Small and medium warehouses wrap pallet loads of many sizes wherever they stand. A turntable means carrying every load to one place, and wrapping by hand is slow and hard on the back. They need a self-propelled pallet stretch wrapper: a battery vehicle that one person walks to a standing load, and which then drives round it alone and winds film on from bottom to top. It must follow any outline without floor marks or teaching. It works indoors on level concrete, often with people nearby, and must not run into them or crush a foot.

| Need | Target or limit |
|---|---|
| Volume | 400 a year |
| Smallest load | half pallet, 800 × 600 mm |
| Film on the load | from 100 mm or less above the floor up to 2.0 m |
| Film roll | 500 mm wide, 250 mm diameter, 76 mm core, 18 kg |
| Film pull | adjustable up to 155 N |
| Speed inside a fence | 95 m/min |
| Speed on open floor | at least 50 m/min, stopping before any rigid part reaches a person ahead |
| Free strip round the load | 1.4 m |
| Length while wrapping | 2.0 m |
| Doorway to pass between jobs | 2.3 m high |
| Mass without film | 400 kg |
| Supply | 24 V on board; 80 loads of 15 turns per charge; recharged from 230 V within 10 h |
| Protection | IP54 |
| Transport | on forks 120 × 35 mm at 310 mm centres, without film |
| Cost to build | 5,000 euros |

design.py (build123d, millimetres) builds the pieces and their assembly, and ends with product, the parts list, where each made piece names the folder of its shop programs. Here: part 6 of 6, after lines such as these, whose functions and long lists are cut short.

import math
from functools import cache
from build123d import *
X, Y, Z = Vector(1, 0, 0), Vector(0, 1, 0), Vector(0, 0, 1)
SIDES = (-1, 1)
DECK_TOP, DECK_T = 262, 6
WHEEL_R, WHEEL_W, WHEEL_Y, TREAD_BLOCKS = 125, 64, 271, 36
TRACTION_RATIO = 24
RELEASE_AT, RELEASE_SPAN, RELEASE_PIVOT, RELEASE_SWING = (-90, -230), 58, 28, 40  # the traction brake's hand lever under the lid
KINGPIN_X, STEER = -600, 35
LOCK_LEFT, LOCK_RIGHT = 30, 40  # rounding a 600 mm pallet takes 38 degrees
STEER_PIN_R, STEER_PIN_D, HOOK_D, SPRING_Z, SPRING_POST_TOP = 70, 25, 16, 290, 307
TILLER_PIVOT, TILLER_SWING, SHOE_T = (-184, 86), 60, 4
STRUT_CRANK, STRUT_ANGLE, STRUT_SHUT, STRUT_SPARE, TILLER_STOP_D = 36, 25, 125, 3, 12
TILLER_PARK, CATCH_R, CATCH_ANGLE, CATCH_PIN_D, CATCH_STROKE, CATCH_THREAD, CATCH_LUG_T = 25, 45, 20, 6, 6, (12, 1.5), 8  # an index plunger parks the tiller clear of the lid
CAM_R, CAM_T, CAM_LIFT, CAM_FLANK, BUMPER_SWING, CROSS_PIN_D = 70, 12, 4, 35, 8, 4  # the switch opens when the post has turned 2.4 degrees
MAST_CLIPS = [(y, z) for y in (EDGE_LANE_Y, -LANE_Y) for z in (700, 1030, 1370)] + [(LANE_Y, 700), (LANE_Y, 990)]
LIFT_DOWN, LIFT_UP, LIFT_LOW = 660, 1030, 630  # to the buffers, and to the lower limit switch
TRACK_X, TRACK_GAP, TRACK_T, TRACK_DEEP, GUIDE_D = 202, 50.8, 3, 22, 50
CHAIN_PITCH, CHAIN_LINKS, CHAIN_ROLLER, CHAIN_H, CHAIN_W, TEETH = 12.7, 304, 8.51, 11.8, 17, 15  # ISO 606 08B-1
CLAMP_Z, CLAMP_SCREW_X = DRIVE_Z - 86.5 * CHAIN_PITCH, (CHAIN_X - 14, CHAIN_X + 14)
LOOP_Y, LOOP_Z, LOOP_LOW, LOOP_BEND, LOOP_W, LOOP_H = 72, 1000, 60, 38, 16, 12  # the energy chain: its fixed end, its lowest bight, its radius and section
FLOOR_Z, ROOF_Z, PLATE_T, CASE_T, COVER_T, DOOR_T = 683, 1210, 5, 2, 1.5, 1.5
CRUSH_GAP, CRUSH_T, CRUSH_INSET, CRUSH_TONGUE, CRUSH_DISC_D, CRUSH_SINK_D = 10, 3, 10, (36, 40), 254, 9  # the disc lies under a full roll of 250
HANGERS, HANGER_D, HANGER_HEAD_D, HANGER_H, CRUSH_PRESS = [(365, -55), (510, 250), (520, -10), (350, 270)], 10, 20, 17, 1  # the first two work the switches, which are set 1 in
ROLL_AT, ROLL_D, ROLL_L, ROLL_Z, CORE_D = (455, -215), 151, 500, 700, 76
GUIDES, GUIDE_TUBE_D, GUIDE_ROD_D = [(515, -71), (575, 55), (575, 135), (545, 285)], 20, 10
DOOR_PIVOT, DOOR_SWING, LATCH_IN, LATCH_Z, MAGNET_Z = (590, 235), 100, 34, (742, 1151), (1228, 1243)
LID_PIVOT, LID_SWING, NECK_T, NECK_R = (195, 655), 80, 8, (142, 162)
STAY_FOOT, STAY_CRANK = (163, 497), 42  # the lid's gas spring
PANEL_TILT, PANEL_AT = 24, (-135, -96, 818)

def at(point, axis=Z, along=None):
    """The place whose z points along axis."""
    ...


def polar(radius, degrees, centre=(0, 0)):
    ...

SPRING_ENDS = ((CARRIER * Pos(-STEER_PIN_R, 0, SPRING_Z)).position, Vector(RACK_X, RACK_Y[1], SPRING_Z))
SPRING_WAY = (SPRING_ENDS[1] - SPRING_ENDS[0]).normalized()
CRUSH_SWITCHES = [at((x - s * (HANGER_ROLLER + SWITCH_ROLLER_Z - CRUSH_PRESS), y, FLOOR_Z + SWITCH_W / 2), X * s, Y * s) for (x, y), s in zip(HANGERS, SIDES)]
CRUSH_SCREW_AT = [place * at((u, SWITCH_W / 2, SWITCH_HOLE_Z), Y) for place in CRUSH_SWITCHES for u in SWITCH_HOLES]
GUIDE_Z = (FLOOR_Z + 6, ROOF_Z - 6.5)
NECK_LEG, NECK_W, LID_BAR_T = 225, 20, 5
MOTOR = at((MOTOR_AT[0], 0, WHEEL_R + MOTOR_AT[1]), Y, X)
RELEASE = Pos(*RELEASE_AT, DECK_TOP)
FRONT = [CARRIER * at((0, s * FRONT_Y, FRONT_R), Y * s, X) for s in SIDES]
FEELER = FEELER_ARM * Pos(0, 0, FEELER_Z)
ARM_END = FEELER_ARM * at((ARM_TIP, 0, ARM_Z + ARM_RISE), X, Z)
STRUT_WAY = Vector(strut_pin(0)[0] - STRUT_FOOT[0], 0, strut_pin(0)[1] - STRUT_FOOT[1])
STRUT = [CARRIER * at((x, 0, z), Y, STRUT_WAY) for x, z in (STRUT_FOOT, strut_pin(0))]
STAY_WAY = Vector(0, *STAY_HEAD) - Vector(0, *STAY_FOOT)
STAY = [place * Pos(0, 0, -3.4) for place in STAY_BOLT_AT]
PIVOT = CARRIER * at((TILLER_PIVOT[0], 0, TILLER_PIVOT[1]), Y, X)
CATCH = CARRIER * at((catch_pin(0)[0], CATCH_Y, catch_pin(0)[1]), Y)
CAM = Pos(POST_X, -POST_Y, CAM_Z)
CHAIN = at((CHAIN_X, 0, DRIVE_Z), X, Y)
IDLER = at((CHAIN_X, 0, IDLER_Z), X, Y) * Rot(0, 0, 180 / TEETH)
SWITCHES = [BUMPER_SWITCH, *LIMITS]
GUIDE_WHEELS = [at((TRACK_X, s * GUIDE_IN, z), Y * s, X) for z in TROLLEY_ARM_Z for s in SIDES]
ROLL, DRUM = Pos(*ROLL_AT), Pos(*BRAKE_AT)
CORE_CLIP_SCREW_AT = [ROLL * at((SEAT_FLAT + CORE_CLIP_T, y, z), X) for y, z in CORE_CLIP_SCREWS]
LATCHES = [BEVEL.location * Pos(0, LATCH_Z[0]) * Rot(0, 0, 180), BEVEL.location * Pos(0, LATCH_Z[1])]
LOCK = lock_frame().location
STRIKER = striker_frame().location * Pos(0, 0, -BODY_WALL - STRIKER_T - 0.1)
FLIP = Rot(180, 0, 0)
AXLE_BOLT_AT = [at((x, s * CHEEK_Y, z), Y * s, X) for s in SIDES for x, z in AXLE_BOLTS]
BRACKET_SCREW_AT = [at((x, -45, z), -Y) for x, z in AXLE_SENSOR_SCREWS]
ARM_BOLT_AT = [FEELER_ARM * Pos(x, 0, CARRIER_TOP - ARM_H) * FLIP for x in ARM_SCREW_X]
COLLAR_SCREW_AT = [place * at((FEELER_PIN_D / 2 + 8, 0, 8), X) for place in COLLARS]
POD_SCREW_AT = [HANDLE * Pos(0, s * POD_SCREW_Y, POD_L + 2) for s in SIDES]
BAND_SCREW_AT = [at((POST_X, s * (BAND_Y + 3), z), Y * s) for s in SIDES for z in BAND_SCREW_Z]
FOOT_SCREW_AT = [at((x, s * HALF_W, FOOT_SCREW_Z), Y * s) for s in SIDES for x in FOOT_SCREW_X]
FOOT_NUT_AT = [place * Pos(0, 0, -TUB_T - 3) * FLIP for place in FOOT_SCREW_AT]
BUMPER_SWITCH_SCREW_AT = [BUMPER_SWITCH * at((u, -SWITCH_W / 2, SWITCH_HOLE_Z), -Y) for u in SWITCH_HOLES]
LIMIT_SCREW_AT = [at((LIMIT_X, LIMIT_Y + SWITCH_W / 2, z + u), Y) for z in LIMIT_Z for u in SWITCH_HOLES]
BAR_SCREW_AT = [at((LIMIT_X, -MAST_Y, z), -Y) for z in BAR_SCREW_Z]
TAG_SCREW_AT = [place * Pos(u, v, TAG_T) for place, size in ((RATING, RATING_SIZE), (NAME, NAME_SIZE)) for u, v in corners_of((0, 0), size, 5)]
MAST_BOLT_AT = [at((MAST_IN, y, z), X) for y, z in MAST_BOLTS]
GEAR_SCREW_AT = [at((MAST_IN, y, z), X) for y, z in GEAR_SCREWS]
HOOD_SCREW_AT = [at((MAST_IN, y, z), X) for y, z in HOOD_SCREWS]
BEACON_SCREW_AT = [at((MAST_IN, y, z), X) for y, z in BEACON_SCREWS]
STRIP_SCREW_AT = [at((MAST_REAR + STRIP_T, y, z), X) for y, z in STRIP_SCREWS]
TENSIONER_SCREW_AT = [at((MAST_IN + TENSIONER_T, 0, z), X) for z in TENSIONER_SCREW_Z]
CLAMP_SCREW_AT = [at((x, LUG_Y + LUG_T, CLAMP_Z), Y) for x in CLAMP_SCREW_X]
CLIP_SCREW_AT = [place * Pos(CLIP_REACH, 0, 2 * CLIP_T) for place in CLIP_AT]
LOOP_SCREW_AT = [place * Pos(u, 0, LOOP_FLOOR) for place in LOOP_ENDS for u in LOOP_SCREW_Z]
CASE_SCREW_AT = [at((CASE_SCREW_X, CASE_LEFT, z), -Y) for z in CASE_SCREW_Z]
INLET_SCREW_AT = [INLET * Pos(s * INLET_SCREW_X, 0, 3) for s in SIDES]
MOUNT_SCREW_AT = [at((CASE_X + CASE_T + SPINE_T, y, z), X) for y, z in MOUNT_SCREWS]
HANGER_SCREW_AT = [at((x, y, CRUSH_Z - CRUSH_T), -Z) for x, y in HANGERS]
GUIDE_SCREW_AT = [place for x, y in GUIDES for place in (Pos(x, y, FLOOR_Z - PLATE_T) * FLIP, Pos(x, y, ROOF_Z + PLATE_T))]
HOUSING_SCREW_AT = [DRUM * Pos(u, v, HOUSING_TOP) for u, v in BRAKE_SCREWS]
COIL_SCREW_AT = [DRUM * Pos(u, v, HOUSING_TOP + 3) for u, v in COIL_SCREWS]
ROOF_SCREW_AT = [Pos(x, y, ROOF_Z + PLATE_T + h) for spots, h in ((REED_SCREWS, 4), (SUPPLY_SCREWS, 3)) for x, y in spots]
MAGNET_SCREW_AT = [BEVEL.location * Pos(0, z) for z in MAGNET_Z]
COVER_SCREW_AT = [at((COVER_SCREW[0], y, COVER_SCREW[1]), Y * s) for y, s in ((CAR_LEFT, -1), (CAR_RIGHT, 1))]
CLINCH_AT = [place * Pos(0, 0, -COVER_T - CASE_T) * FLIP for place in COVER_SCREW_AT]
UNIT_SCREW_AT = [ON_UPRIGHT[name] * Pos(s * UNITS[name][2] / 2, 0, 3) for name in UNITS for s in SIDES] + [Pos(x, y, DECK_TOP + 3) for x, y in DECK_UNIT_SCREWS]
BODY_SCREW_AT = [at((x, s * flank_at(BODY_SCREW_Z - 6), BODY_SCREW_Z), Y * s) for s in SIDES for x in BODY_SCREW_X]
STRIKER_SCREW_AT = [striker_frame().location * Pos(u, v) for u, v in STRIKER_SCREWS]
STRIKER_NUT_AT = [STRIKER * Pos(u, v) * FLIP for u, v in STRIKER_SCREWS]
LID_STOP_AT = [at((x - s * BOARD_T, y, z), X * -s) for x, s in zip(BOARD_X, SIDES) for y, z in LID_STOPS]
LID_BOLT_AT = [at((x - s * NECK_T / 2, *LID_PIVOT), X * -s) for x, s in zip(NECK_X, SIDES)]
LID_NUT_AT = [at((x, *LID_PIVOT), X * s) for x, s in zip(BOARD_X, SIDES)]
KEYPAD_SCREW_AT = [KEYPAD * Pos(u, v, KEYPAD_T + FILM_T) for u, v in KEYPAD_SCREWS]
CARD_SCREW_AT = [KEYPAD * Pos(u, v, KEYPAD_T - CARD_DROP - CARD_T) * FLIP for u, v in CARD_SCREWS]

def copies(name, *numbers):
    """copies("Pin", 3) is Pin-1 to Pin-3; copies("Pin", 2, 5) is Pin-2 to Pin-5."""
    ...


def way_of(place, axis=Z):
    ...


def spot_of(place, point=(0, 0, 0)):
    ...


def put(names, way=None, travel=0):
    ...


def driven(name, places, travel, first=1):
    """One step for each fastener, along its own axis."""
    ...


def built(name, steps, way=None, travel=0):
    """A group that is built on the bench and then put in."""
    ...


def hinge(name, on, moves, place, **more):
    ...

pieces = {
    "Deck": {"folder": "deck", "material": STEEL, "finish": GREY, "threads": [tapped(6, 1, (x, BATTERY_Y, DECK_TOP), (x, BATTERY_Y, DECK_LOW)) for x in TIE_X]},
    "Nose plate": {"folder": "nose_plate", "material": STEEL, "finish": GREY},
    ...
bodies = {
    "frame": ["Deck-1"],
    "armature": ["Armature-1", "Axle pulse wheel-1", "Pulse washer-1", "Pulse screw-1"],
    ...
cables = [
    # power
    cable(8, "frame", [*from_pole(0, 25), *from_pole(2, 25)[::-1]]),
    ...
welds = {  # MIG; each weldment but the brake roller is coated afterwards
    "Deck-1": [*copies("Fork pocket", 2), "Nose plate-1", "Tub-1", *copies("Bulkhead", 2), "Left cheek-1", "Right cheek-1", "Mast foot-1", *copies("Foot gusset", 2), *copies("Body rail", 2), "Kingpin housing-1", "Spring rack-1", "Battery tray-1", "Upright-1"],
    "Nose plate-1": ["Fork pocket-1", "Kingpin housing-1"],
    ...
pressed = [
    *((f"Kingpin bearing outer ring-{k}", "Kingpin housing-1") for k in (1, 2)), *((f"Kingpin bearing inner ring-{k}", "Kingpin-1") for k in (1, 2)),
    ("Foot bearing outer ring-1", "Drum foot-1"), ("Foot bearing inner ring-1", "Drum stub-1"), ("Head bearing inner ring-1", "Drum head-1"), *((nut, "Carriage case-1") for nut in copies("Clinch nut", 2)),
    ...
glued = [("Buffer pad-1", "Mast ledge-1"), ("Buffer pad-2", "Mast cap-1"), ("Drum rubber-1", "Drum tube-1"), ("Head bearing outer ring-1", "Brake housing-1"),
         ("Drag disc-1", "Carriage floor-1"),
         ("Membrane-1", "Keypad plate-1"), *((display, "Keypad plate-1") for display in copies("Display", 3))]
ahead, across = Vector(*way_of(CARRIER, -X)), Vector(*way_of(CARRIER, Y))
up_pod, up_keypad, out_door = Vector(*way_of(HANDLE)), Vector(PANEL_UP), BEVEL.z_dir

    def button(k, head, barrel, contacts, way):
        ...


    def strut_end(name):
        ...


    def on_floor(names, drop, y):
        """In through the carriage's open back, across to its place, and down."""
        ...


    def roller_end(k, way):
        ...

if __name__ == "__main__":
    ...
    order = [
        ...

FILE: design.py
        *built("rear axle", [
            put(["Transaxle-1", "Traction motor-1", "Traction brake-1", "Armature-1", "Left half shaft-1", "Right half shaft-1"]), put("Axle pulse wheel-1", -Y, 10), put("Pulse washer-1", -Y, 10), put("Pulse screw-1", -Y, 20),
            put("Sensor bracket-1", -Y, 30), *driven("Bracket screw", BRACKET_SCREW_AT, 15), put("Sensor nut-1", Z, 40), put("Pulse sensor-1", -Y, 20)], -Z, 260),
        put(copies("Axle shim", 2), -Z, 170), *driven("Axle bolt", AXLE_BOLT_AT, 25), put(copies("Wheel key", 2), X, 10),
        *(step for k, s in zip((1, 2), SIDES) for step in (put([f"Rear disc-{k}", f"Rear tyre-{k}"], Y * s, 80), put(f"Hub washer-{k}", Y * s, 25), put(f"Hub nut-{k}", Y * s, 25))),
        put("Kingpin circlip-1", -Z, 20), put("Kingpin circlip-2", Z, 20), put(["Kingpin bearing inner ring-1", "Kingpin bearing outer ring-1"], -Z, 20), put("Kingpin spacer-1", Z, 70), put(["Kingpin bearing inner ring-2", "Kingpin bearing outer ring-2"], Z, 20),
        {"group": "carrier", "steps": [
            put("Carrier web-1"), put("Kingpin-1", Z, 20), put("Carrier cheek-1", -across, 20), put("Carrier cheek-2", across, 20), put("Front axle-1", across, 170), put("Tiller stop-1", across, 65), put("Buffer plate-1", ahead, 20), put("Yoke-1", Z, 130), put("Yoke rib-1", -Z, 50), put("Steering pin-1", Z, 20),
            put(["Tiller buffer-1", "Buffer stud-1"], ahead, 25), put("Tiller clip-2", -Z, 80), put("Tiller clip screw-2", -Z, 80),
            put(["Gas spring tube-1", "Gas spring rod-1"], -Z, 40), *strut_end("Strut foot"),
            *(step for k, s in zip((1, 2), SIDES) for step in (put([f"Front {part}-{k}" for part in ("centre", "tyre", "races", "sleeve")], across * s, 60), put(f"Axle washer-{k}", across * s, 10), put(f"Axle screw-{k}", across * s, 20))),
            *built("feeler arm", [put("Feeler arm-1"), put("Arm cap-1", way_of(ARM_END), 10)], -Z, 60), *driven("Arm sleeve", ARM_BOLT_AT, 40), *driven("Arm washer", ARM_BOLT_AT, 5), *driven("Arm bolt", ARM_BOLT_AT, 55)]},
        {**put("@carrier", -Z, 320), "turn": {"at": [KINGPIN_X, 0, 0], "axis": [0, 0, 1], "angle": STEER}},
        put("Kingpin washer-1", Z, 25), put("Kingpin nut-1", Z, 25), put("Spring post-1", Z, 20), put("Post screw-1", Z, 50), put("Steering spring-1", Z, 50),
        put(["Limit switch-1", "Switch plunger-1"], -Z, 200), *driven("Bumper switch screw", BUMPER_SWITCH_SCREW_AT, 40), {"put": ["Bumper cam-1"], "path": [[0, 0, -20], [-120, 0, 0]]},
        *built("left post", [put("Cam pin-1"), put("Bumper leaf-1", -Y, 10)], -Z, 200), *built("right post", [put("Bumper pin-1"), put("Bumper leaf-2", Y, 10)], -Z, 140),
        put("Cam cross pin-1", -X, 60), put(["Left foot-1", "Right foot-1"], -Z, 50), *driven("Foot screw", FOOT_SCREW_AT, 20),
        *({"put": [f"Foot nut-{k}"], "path": [way_of(place, Z * 35), [0, 0, -60]]} for k, place in enumerate(FOOT_NUT_AT, 1)),
        put(["Traction driver-1", "Lift driver-1", "Contactor-1", "Breaker-1", "Terminal strip-1"], -Y, 70), put("Charger-1", Y, 40), *driven("Unit screw", UNIT_SCREW_AT[:12], 10),
        put(["Contactor-2", "Safety relay-1"], Z, 80), put(["Release base-1", "Release lever-1"], Z, 40), *driven("Unit screw", UNIT_SCREW_AT[12:], 10, 13), *driven("Lid stop", LID_STOP_AT, 10),
        put("Mains inlet-1", -Y, 40), *driven("Inlet screw", INLET_SCREW_AT, 10), put("Earth screw-1", -Y, 20), put("Earth nut-1", Y, 15), put("Earth tag-1", Y, 10), put("Earth nut-2", Y, 10),
        put("Battery-1", Z, 60), put("Battery-2", Z, 240), put(copies("Tie rod", 2), Z, 20), put("Battery bar-1", Z, 40), put(copies("Tie nut", 2), Z, 25),
        put("Battery fuse-1", Z, 20), put(copies("Pole lug", 4), Z, 10), put(copies("Pole bolt", 3), Z, 15), put("Fuse bolt-1", Z, 40), put(copies("Pole boot", 4), Z, 30),
        *(step for k in (1, 2) for step in built(f"hinge {k}", [put(f"Swan neck-{k}"), put(f"Lid bar-{k}", up_keypad, 10)], X * -SIDES[k - 1], 40)), *driven("Lid bolt", LID_BOLT_AT, 30), *driven("Lid nut", LID_NUT_AT, 15),
        *built("lid stay", [put(["Lid stay tube-1", "Lid stay rod-1"]), put("Stay foot bolt-1", -X, 40), put("Stay head bolt-1", -X, 25), put(copies("Stay nut", 2), X, 35), put("Stay spacer-1", X, 30)], -X, 30), put("Stay lock nut-1", X, 15),
        *built("body", [put("Body-1"), *driven("Striker screw", STRIKER_SCREW_AT, 15), put("Striker-1", way_of(STRIKER, -Z), 10), *driven("Striker nut", STRIKER_NUT_AT, 10)], Z, 760),
        *driven("Body washer", BODY_SCREW_AT, 5), *driven("Body screw", BODY_SCREW_AT, 20),
        {"group": "mast", "steps": [
            put("Mast-1"), put(copies("Track", 2), Z, 2000), put("Chain guard-1", Z, 2000), put("Tension lug-1", X, 170), put(copies("Weld nut", 2), -X, 10), put("Mast cap-1", Z, 30), put("Buffer pad-2", -Z, 10), put("Eye bolt-1", Z, 25), put("Eye nut-1", -Z, 20),
            put(copies("Mast grommet", 2), X, 10), *({"put": [f"Cable clip-{k}"], "path": [[20, 0, 0], [0, -y, 0], [150, 0, 0]]} for k, (y, _) in enumerate(MAST_CLIPS, 1)), *driven("Clip screw", CLIP_SCREW_AT, 10),
            {"put": ["Loop end-1"], "path": [[10, 0, 0], [0, 0, 40], [0, -LOOP_Y, 0], [160, 0, 0]]}, *driven("Loop screw", LOOP_SCREW_AT[:2], 15),
            put(["Lift reducer-1", "Lift motor-1", "Lift brake-1", "Lift shaft-1"], -X, 60), *driven("Gear screw", GEAR_SCREW_AT, 20), put("Height sensor-1", -X, 20), put("Sensor nut-2", X, 15),
            put("Lift key-1", Y, 10), {"put": ["Lift pulse wheel-1"], "path": [[35, 0, 0], [0, -12, 0], [0, 0, -2000]]}, put("Drive sprocket-1", X, 35), put("Sprocket washer-1", X, 10), put("Sprocket screw-1", X, 20),
            *built("hood", [put("Hood-1"), put("Hood top-1", Z, 10), put("Hood chin-1", -Z, 100), put(copies("Hood bar", 2), X, 20)], -X, 100), *driven("Hood screw", HOOD_SCREW_AT, 15),
            put("Beacon-1", -X, 20), *driven("Beacon screw", BEACON_SCREW_AT, 15), put("Name plate-1", -Y, 10), *driven("Plate screw", TAG_SCREW_AT[4:], 10, 5),
            *built("trolley", [
                put("Trolley plate-1"), put(copies("Trolley axle", 2), -X, 20), put(copies("Trolley arm", 2), X, 20), put("Carriage mount-1", X, 50), put("Arm gusset-1", -Y, 70), put("Chain lug-1", -X, 20), put("Chain comb-1", -Y, 15), put("Loop tab-1", Y, 10), put("Trip cam-1", -X, 20),
                put("Trolley grommet-1", -X, 15), put("Loop end-2", -X, 10), *driven("Loop screw", LOOP_SCREW_AT[2:], 15, 3), *driven("Wheel shim", GUIDE_WHEELS, 20),
                *(step for k, place in enumerate(GUIDE_WHEELS, 1) for step in built(f"guide wheel {k}", [
                    put(f"Guide wheel-{k}"), put([f"Wheel bearing inner ring-{k}", f"Wheel bearing outer ring-{k}"], way_of(place, -Z), 15)], way_of(place), 20))], -Z, 1000),
            *({"group": f"limit {k}", "steps": [put(f"Switch bar-{k}"), put([f"Limit switch-{k + 1}", f"Switch plunger-{k + 1}"], Y, 10), *driven("Limit screw", LIMIT_SCREW_AT[2 * k - 2:2 * k], 45, 2 * k - 1)]} for k in (1, 2)),
            put("@limit 1", -Z, 260), {"put": ["@limit 2"], "path": [[0, 42, 0], [170, 0, 0]]},
            *driven("Bar screw", BAR_SCREW_AT, 20),
            put("Tensioner-1", X, 160), *driven("Tensioner washer", TENSIONER_SCREW_AT, 10), *driven("Tensioner screw", TENSIONER_SCREW_AT, 40), put("Tension screw-1", Z, 35), put("Tension nut-1", Z, 35),
            put("Idler spacer-1", X, 20), put(["Idler sprocket-1", "Idler ring-1"], X, 130), put("Idler screw-1", X, 50),
            {"put": ["Chain-1"], "in_place": "threaded"}, {"put": ["Chain clamp-1"], "path": [[0, -16, 0], [0, 0, 240], [150, 0, 0]]}, *driven("Clamp screw", CLAMP_SCREW_AT, 90)]},
        {"put": ["@mast"], "path": [[15, 0, 0], [0, 0, 520]]},
        *driven("Mast washer", MAST_BOLT_AT, 10), *driven("Mast bolt", MAST_BOLT_AT, 20),
        {"put": ["Left strip-1"], "path": [[5, 0, 0], [0, -120, 0]]}, put("Right strip-1", X, 16), *driven("Strip screw", STRIP_SCREW_AT, 12),
        {"group": "lid", "steps": [put("Lid-1"), put("Lock barrel-1", way_of(LOCK), 25), put("Lock nut-1", way_of(LOCK, -Z), 20), put("Lock plug-1", way_of(LOCK, -Z), 25)]},
        {"put": ["@lid"], "path": [way_of(LOCK, X * -25), list(up_keypad * 400)]},
        *built("keypad", [
            put("Keypad plate-1"), put(copies("Card standoff", 4), up_keypad, 20), put("Membrane-1", up_keypad, 10), put(copies("Display", 3), -up_keypad, 20), put("Control card-1", -up_keypad, 20), *driven("Card screw", CARD_SCREW_AT, 10),
            *button(3, "Start cap-1", "Button barrel-3", "Button contacts-3", up_keypad), *button(4, "Stop mushroom-1", "Stop barrel-1", "Stop contacts-1", up_keypad)], up_keypad, 70),
        *driven("Keypad screw", KEYPAD_SCREW_AT, 15),
        *built("carriage", [
            put("Carriage floor-1"), put("Carriage case-1", Z, 20), put("Carriage spine-1", Z, 540), put("Carriage roof-1", Z, 50), put("Roll post-1", Z, 20), *driven("Clinch nut", CLINCH_AT, 10), put("Stub shim-1", Z, 10),
            *driven("Case screw", CASE_SCREW_AT, 15), *({"put": copies(name, 3), "path": [[0, 12, 0], [40, 0, 0], [0, 88, 0], [260, 0, 0]]} for name in ("Case clip", "Case nut")),
            *(on_floor([f"Plate hanger-{k}"], 40, y) for k, (_, y) in enumerate(HANGERS, 1)),
            *(on_floor([f"Limit switch-{k}", f"Switch plunger-{k}"], 40, place.position.Y) for k, place in zip((4, 5), CRUSH_SWITCHES)),
            *(on_floor([f"Crush switch screw-{k}"], 45, place.position.Y) for k, place in enumerate(CRUSH_SCREW_AT, 1)), put("Case clip-4", Z, 10), put("Floor clip screw-1", Z, 10),
            *built("brake roller", [
                put("Drum tube-1"), put("Drum foot-1", -Z, 20), put("Drum head-1", Z, 20), put("Drum rubber-1", -Z, 520),
                put(["Foot bearing inner ring-1", "Foot bearing outer ring-1"], -Z, 15), put("Drum stub-1", -Z, 15), put(["Head bearing inner ring-1", "Head bearing outer ring-1"], Z, 70)], Z, 540),
            put("Stub screw-1", -Z, 25), put("Brake housing-1", Z, 75), *driven("Housing screw", HOUSING_SCREW_AT, 30), put("Brake key-1", X, 10), put(["Brake coil-1", "Brake armature-1"], Z, 60), *driven("Coil screw", COIL_SCREW_AT, 15),
            put("Brake spring-1", Z, 10), put("Brake washer-1", Z, 10), put("Brake screw-1", Z, 15),
            put("Photocell-1", -Y, 20), put("Photocell nut-1", Y, 12), put(["Brake supply-1", "Junction box-1"], Z, 20), *driven("Roof screw", ROOF_SCREW_AT[2:], 15, 3),
            put("Drag disc-1", Z, 100), *built("roll seat", [put("Roll seat-1"), put("Core clip-1", X, 10), *driven("Core clip screw", CORE_CLIP_SCREW_AT, 15)], Z, 100),
            put("Seat washer-1", Z, 10), put("Drag spring-1", Z, 10), *built("spindle", [put("Spindle-1"), put("Spindle nut-1", -Z, 55)], Z, 45), put("Cone nut-1", Z, 30), put("Roll cone-1", Z, 25)], X, 60),
        *driven("Mount washer", MOUNT_SCREW_AT, 30), *driven("Mount screw", MOUNT_SCREW_AT, 320),
        *(step for k in (1, 2, 3, 4) for step in built(f"guide roller {k}", [put(f"Guide tube-{k}"), put(f"Guide rod-{k}", Z, 530), *roller_end(2 * k - 1, -Z), *roller_end(2 * k, Z)], X, 110)),
        *driven("Guide screw", GUIDE_SCREW_AT, 20), put("Door pin-3", -Z, 25), put("Door pin-4", Z, 25), put("Case grommet-1", X, 15), put("Roof grommet-1", Z, 10),
        *built("door", [put("Door-1"), put(copies("Door lug", 2), -X, 30), put("Door magnet-1", -out_door, 20), *driven("Magnet screw", MAGNET_SCREW_AT, 15),
                        *({"put": [f"Latch case-{k}", f"Latch bolt-{k}"], "turn": {"at": spot_of(place, (0, 44, 0)), "axis": way_of(place, X), "angle": -16}, "path": [way_of(place, (0, -16, 4.6)), list(out_door * 50)]} for k, place in zip((1, 2), LATCHES))], X, 90),
        put("Door pin-1", -Z, 25), put("Door pin-2", Z, 25), put("Keeper pin-1", -Z, 15), put("Keeper pin-2", Z, 15), put("Door switch-1", Z, 20), *driven("Roof screw", ROOF_SCREW_AT[:2], 15),
        put("Crush plate-1", -Z, 20), *driven("Hanger screw", HANGER_SCREW_AT, 15), put("Carriage cover-1", Z, 90), *driven("Cover screw", COVER_SCREW_AT, 12),
        *built("tiller", [
            put("Tiller-1"), put("Tiller shoe-1", -across, 10), put("Tiller shoe-2", across, 10), put("Catch lug-1", across, 10), put("Pod base-1", up_pod, 10), put(copies("Pod pillar", 2), up_pod, 10), put("Pod-1", up_pod, 110), put("Handle loop-1", across, 20), put("Handle loop-2", -across, 20),
            *built("pod face", [put("Pod face-1"), *(step for k in (1, 2) for step in button(k, f"Travel cap-{k}", f"Button barrel-{k}", f"Button contacts-{k}", up_pod))], up_pod, 60), *driven("Pod screw", POD_SCREW_AT, 15)], ahead, 450),
        put("Tiller bolt-1", -across, 80), put("Tiller nut-1", across, 20), *strut_end("Strut head"), put(["Catch body-1", "Catch pin-1"], across, 20),
        put("Bumper band-1", -X, 60), put("Clamp strip-1", -Y, 10), put("Clamp strip-2", Y, 10), *driven("Band screw", BAND_SCREW_AT, 15),
        *built("feeler", [put("Feeler pin-1"), put("Collar-1", -Z, 55), put(["Feeler rim-1", "Feeler tyre-1", "Feeler sleeve-1"], Z, 290), put("Collar-2", Z, 210), *driven("Collar screw", COLLAR_SCREW_AT, 10)], -Z, 150),
        put("Feeler clamp screw-1", way_of(ARM_END), 35), put(["Film core-1", "Film-1"], Z, 420),
    ]

    steering, stay_open = (STEER - LOCK_RIGHT, STEER + LOCK_LEFT), math.dist(STAY_FOOT, polar(STAY_CRANK, NECK_LEG - LID_SWING, LID_PIVOT))
    joints = [
        hinge("left wheel", "frame", "left wheel", at((0, -WHEEL_Y, WHEEL_R), -Y)),
        hinge("right wheel", "frame", "right wheel", at((0, WHEEL_Y, WHEEL_R), -Y)),
        hinge("armature", "frame", "armature", MOTOR),
        hinge("brake release", "frame", "brake release", RELEASE * at((0, 0, RELEASE_PIVOT), Y), range=[0, RELEASE_SWING], holds_by=["Release base-1", "Release lever-1"]),
        hinge("steering", "frame", "carrier", Pos(KINGPIN_X, 0, DECK_TOP), range=list(steering)),
        *(hinge(name, "carrier", name, at(spot_of(place), -across)) for name, place in zip(("left front wheel", "right front wheel"), FRONT)),
        hinge("feeler", "carrier", "feeler", FEELER),
        # The gas spring gives 18 N m at the lower stop against 13 N m of weight, so the tiller rises from anywhere; damped, it takes 2 s and meets its buffer with 0.3 J, and the handle stays 25 off the lid
        hinge("tiller", "carrier", "tiller", PIVOT * FLIP, range=[0, TILLER_SWING]),
        {"name": "tiller catch", "type": "slide", "on": "tiller", "moves": "tiller catch", "at": spot_of(CATCH), "axis": way_of(CATCH, -Z), "range": [0, CATCH_STROKE], "after": {"steering": 0, "tiller": TILLER_PARK}, "holds_by": ["Catch body-1", "Catch pin-1"]},
        hinge("strut foot", "carrier", "strut tube", STRUT[0], range=[-8, 8]),
        {"name": "strut", "type": "slide", "on": "strut tube", "moves": "strut rod", "at": spot_of(STRUT[1]), "axis": way_of(STRUT[1], X), "range": [STRUT_SHUT + STRUT_SPARE - STRUT_WAY.length, 0]},
        hinge("bumper", "frame", "bumper post", CAM, range=[-BUMPER_SWING, BUMPER_SWING], flexes="Bumper band-1"),
        *({"name": name, "type": "slide", "on": "frame", "moves": name, "at": spot_of(place, (0, 0, 56)), "axis": way_of(place, -Z), "range": [0, 5]} for name, place in zip(("bumper plunger", "bottom plunger", "top plunger"), SWITCHES)),
        {"name": "lift", "type": "slide", "on": "frame", "moves": "carriage", "at": [TRACK_X, 0, CLAMP_Z], "axis": [0, 0, 1], "range": [-LIFT_DOWN, LIFT_UP]},
        # At the lower limit the crush plate is 35 above the floor, and the film's edge 70
        {"name": "crush plate", "type": "slide", "on": "carriage", "moves": "crush plate", "at": [*(sum(v) / len(HANGERS) for v in zip(*HANGERS)), FLOOR_Z], "axis": [0, 0, 1], "range": [0, CRUSH_GAP], "holds_by": "load"},
        *({"name": f"crush plunger {k}", "type": "slide", "on": "carriage", "moves": f"crush plunger {k}", "at": spot_of(place, (0, 0, 56)), "axis": way_of(place, -Z), "range": [-CRUSH_PRESS, 5 - CRUSH_PRESS]} for k, place in enumerate(CRUSH_SWITCHES, 1)),
        hinge("lift shaft", "frame", "lift shaft", CHAIN),
        hinge("idler", "frame", "idler", IDLER),
        *(hinge(f"guide wheel {k + 1}", "carriage", f"guide wheel {k + 1}", place) for k, place in enumerate(GUIDE_WHEELS)),
        hinge("film roll", "carriage", "film roll", ROLL * Pos(0, 0, ROLL_Z)),
        hinge("brake roller", "carriage", "brake roller", DRUM * Pos(0, 0, ROOF_Z)),

        *(hinge(f"guide roller {k + 1}", "carriage", f"guide roller {k + 1}", Pos(x, y, GUIDE_Z[0])) for k, (x, y) in enumerate(GUIDES)),
        hinge("door", "carriage", "door", Pos(*DOOR_PIVOT, FLOOR_Z), range=[0, DOOR_SWING], after={"lower latch": 8, "upper latch": 8}),
        *({"name": name, "type": "slide", "on": "door", "moves": name, "at": spot_of(place), "axis": way_of(place, -Y), "range": [0, 8], "holds_by": [f"Latch case-{k}", f"Latch bolt-{k}"]} for k, name, place in zip((1, 2), ("lower latch", "upper latch"), LATCHES)),
        hinge("lid", "frame", "lid", at((PANEL_AT[0], *LID_PIVOT), -X), range=[0, LID_SWING], after={"lock": 90, "steering": 0, "tiller": TILLER_PARK, "tiller catch": CATCH_STROKE}),
        hinge("stay foot", "frame", "stay rod", STAY[0], range=[-6, 6]),
        {"name": "stay", "type": "slide", "on": "stay rod", "moves": "stay tube", "at": spot_of(STAY[1]), "axis": way_of(STAY[1], -X), "range": [0, stay_open - STAY_WAY.length]},
        hinge("lock", "lid", "lock", LOCK, range=[0, 90], holds_by=["Lock barrel-1", "Lock plug-1"]),
    ]

    product = {
        "name": "Self-propelled pallet stretch wrapper",
        "yearly": 400,
        "pieces": pieces,
        "bodies": bodies,
        "joins": [*([a, b, "weld"] for a, others in welds.items() for b in others), *([a, b, "press"] for a, b in pressed), *([a, b, "glue"] for a, b in glued),
                  *([f"Latch case-{k}", "Door-1", "snap"] for k in (1, 2)), ["Film core-1", "Roll seat-1", "rests"]],
        "joints": joints,
        "stops": [
            *({"joint": "steering", "at": end, "between": ["Steering pin-1", "Deck-1"]} for end in steering),
            {"joint": "tiller", "at": 0, "between": ["Tiller-1", "Tiller buffer-1"]}, {"joint": "tiller", "at": TILLER_SWING, "between": ["Tiller shoe-1", "Tiller stop-1"]},
            {"joint": "bumper", "at": -BUMPER_SWING, "between": ["Bumper cam-1", "Tub-1"]},
            {"joint": "lift", "at": -LIFT_DOWN, "between": ["Trolley plate-1", "Buffer pad-1"]}, {"joint": "lift", "at": LIFT_UP, "between": ["Trolley plate-1", "Buffer pad-2"]},
            {"joint": "crush plate", "at": 0, "between": ["Plate hanger-1", "Carriage floor-1"]}, {"joint": "crush plate", "at": CRUSH_GAP, "between": ["Crush plate-1", "Carriage floor-1"]},
            {"joint": "door", "at": 0, "between": ["Door-1", "Carriage roof-1"]}, {"joint": "door", "at": DOOR_SWING, "between": ["Door lug-1", "Door pin-3"]},
            {"joint": "lid", "at": 0, "between": ["Swan neck-1", "Lid stop-2"]}, {"joint": "lid", "at": LID_SWING, "between": ["Swan neck-1", "Lid stop-1"]},
        ],
        "loops": [{"between": pair, "at": spot_of(place), "axis": way_of(place)} for pair, place in ((["strut rod", "tiller"], STRUT[1]), (["stay tube", "lid"], STAY[1]))],
        "couples": [
            {"follows": "armature", "drive": "left wheel", "ratio": TRACTION_RATIO, "between": ["Armature-1", "Left half shaft-1"], "unit": True},
            {"follows": "lift shaft", "drive": "lift", "ratio": 360 / (TEETH * CHAIN_PITCH), "between": ["Drive sprocket-1", "Chain comb-1"], "belt": "Chain-1"},
            {"follows": "idler", "drive": "lift shaft", "between": ["Drive sprocket-1", "Idler sprocket-1"], "belt": "Chain-1"},
        ],
        "followers": [{"joint": "bumper plunger", "between": ["Switch plunger-1", "Bumper cam-1"], "toward": -1},
                      {"joint": "bottom plunger", "between": ["Switch plunger-2", "Trip cam-1"], "toward": -1}, {"joint": "top plunger", "between": ["Switch plunger-3", "Trip cam-1"], "toward": -1},
                      *({"joint": f"crush plunger {k}", "between": [f"Switch plunger-{k + 3}", f"Plate hanger-{k}"], "toward": -1} for k in (1, 2))],
        "springs": [{"copy": "Steering spring-1", "from": ["carrier", list(SPRING_ENDS[0] + SPRING_WAY * HOOK_D / 2)], "to": ["frame", list(SPRING_ENDS[1] - SPRING_WAY * HOOK_D / 2)]}],
        "rolls": {"along": [-1, 0, 0], "wheels": [["left wheel", "Rear tyre-1"], ["right wheel", "Rear tyre-2"]]},
        # Traction: 500 W at 2,900 rpm through 24:1 at 95% gives 37 N m for both wheels and 95 m/min. Its driver ramps at 0.4 m/s2, and at 0.2 with the carriage in the upper half of its travel.
        # Stopping: the brake gives 3.7 m/s2, of which the tyres pass 3.1 with a full roll at the top. From 60 m/min, 32 of band travel, 100 of delay and 160 of braking make 292, and the band stands 336 ahead of the tiller.
        # With a full roll at the top the weight holds the nose down with 538 N m, or 513 at full right lock; the film's full pull straight aft takes 310 of that and the ramp 50. A forklift carries the machine without its roll.
        # Lift: 120 W at 1,800 rpm through a 100:1 worm at 46% gives its rated 29 N m: 950 N and 3.4 m/min on 15 teeth. The driver's 10 A limit makes that 1,500 N at most; the motor's spring brake holds it.
        "drives": [
            {"joint": "left wheel", "by": ["Traction motor-1", "Armature-1"], "rated": 18.5, "peak": 45, "speed": 726, "brake": True},
            {"joint": "right wheel", "by": ["Transaxle-1", "Right half shaft-1"], "rated": 18.5, "peak": 45, "speed": 726, "brake": True, "with": "left wheel"},
            {"joint": "lift", "by": ["Lift motor-1", "Lift shaft-1"], "rated": 950, "peak": 1500, "speed": 57, "brake": True},
        ],
        "tools": [{"on": "Roll seat-1", "at": [*ROLL_AT, ROLL_Z + ROLL_L / 2], "payload_kg": 18}],
        "cables": cables,
        "order": order,
        "show": [{"move": {"steering": STEER, "lift": -LIFT_LOW}, "seconds": 1.5},
                 {"move": {"roll": 900, "lift": LIFT_UP - 20, "left front wheel": 516, "right front wheel": 516, "feeler": 344, "film roll": 680, "brake roller": -1140}, "seconds": 3, "steady": True},
                 {"move": {"steering": 0, "lift": 0}, "seconds": 1.5}],
        "spec": {"grams": 361000, "volts": 24, "ip": 54,
                 "loads": [{"on": "Roll seat-1", "newtons": 180, "way": [0, 0, -1], "at": [*ROLL_AT, ROLL_Z]}, {"on": "Guide tube-4", "newtons": 156, "way": [1, 0, 0], "at": [*GUIDES[3], ROLL_Z + ROLL_L / 2]}]},
    }
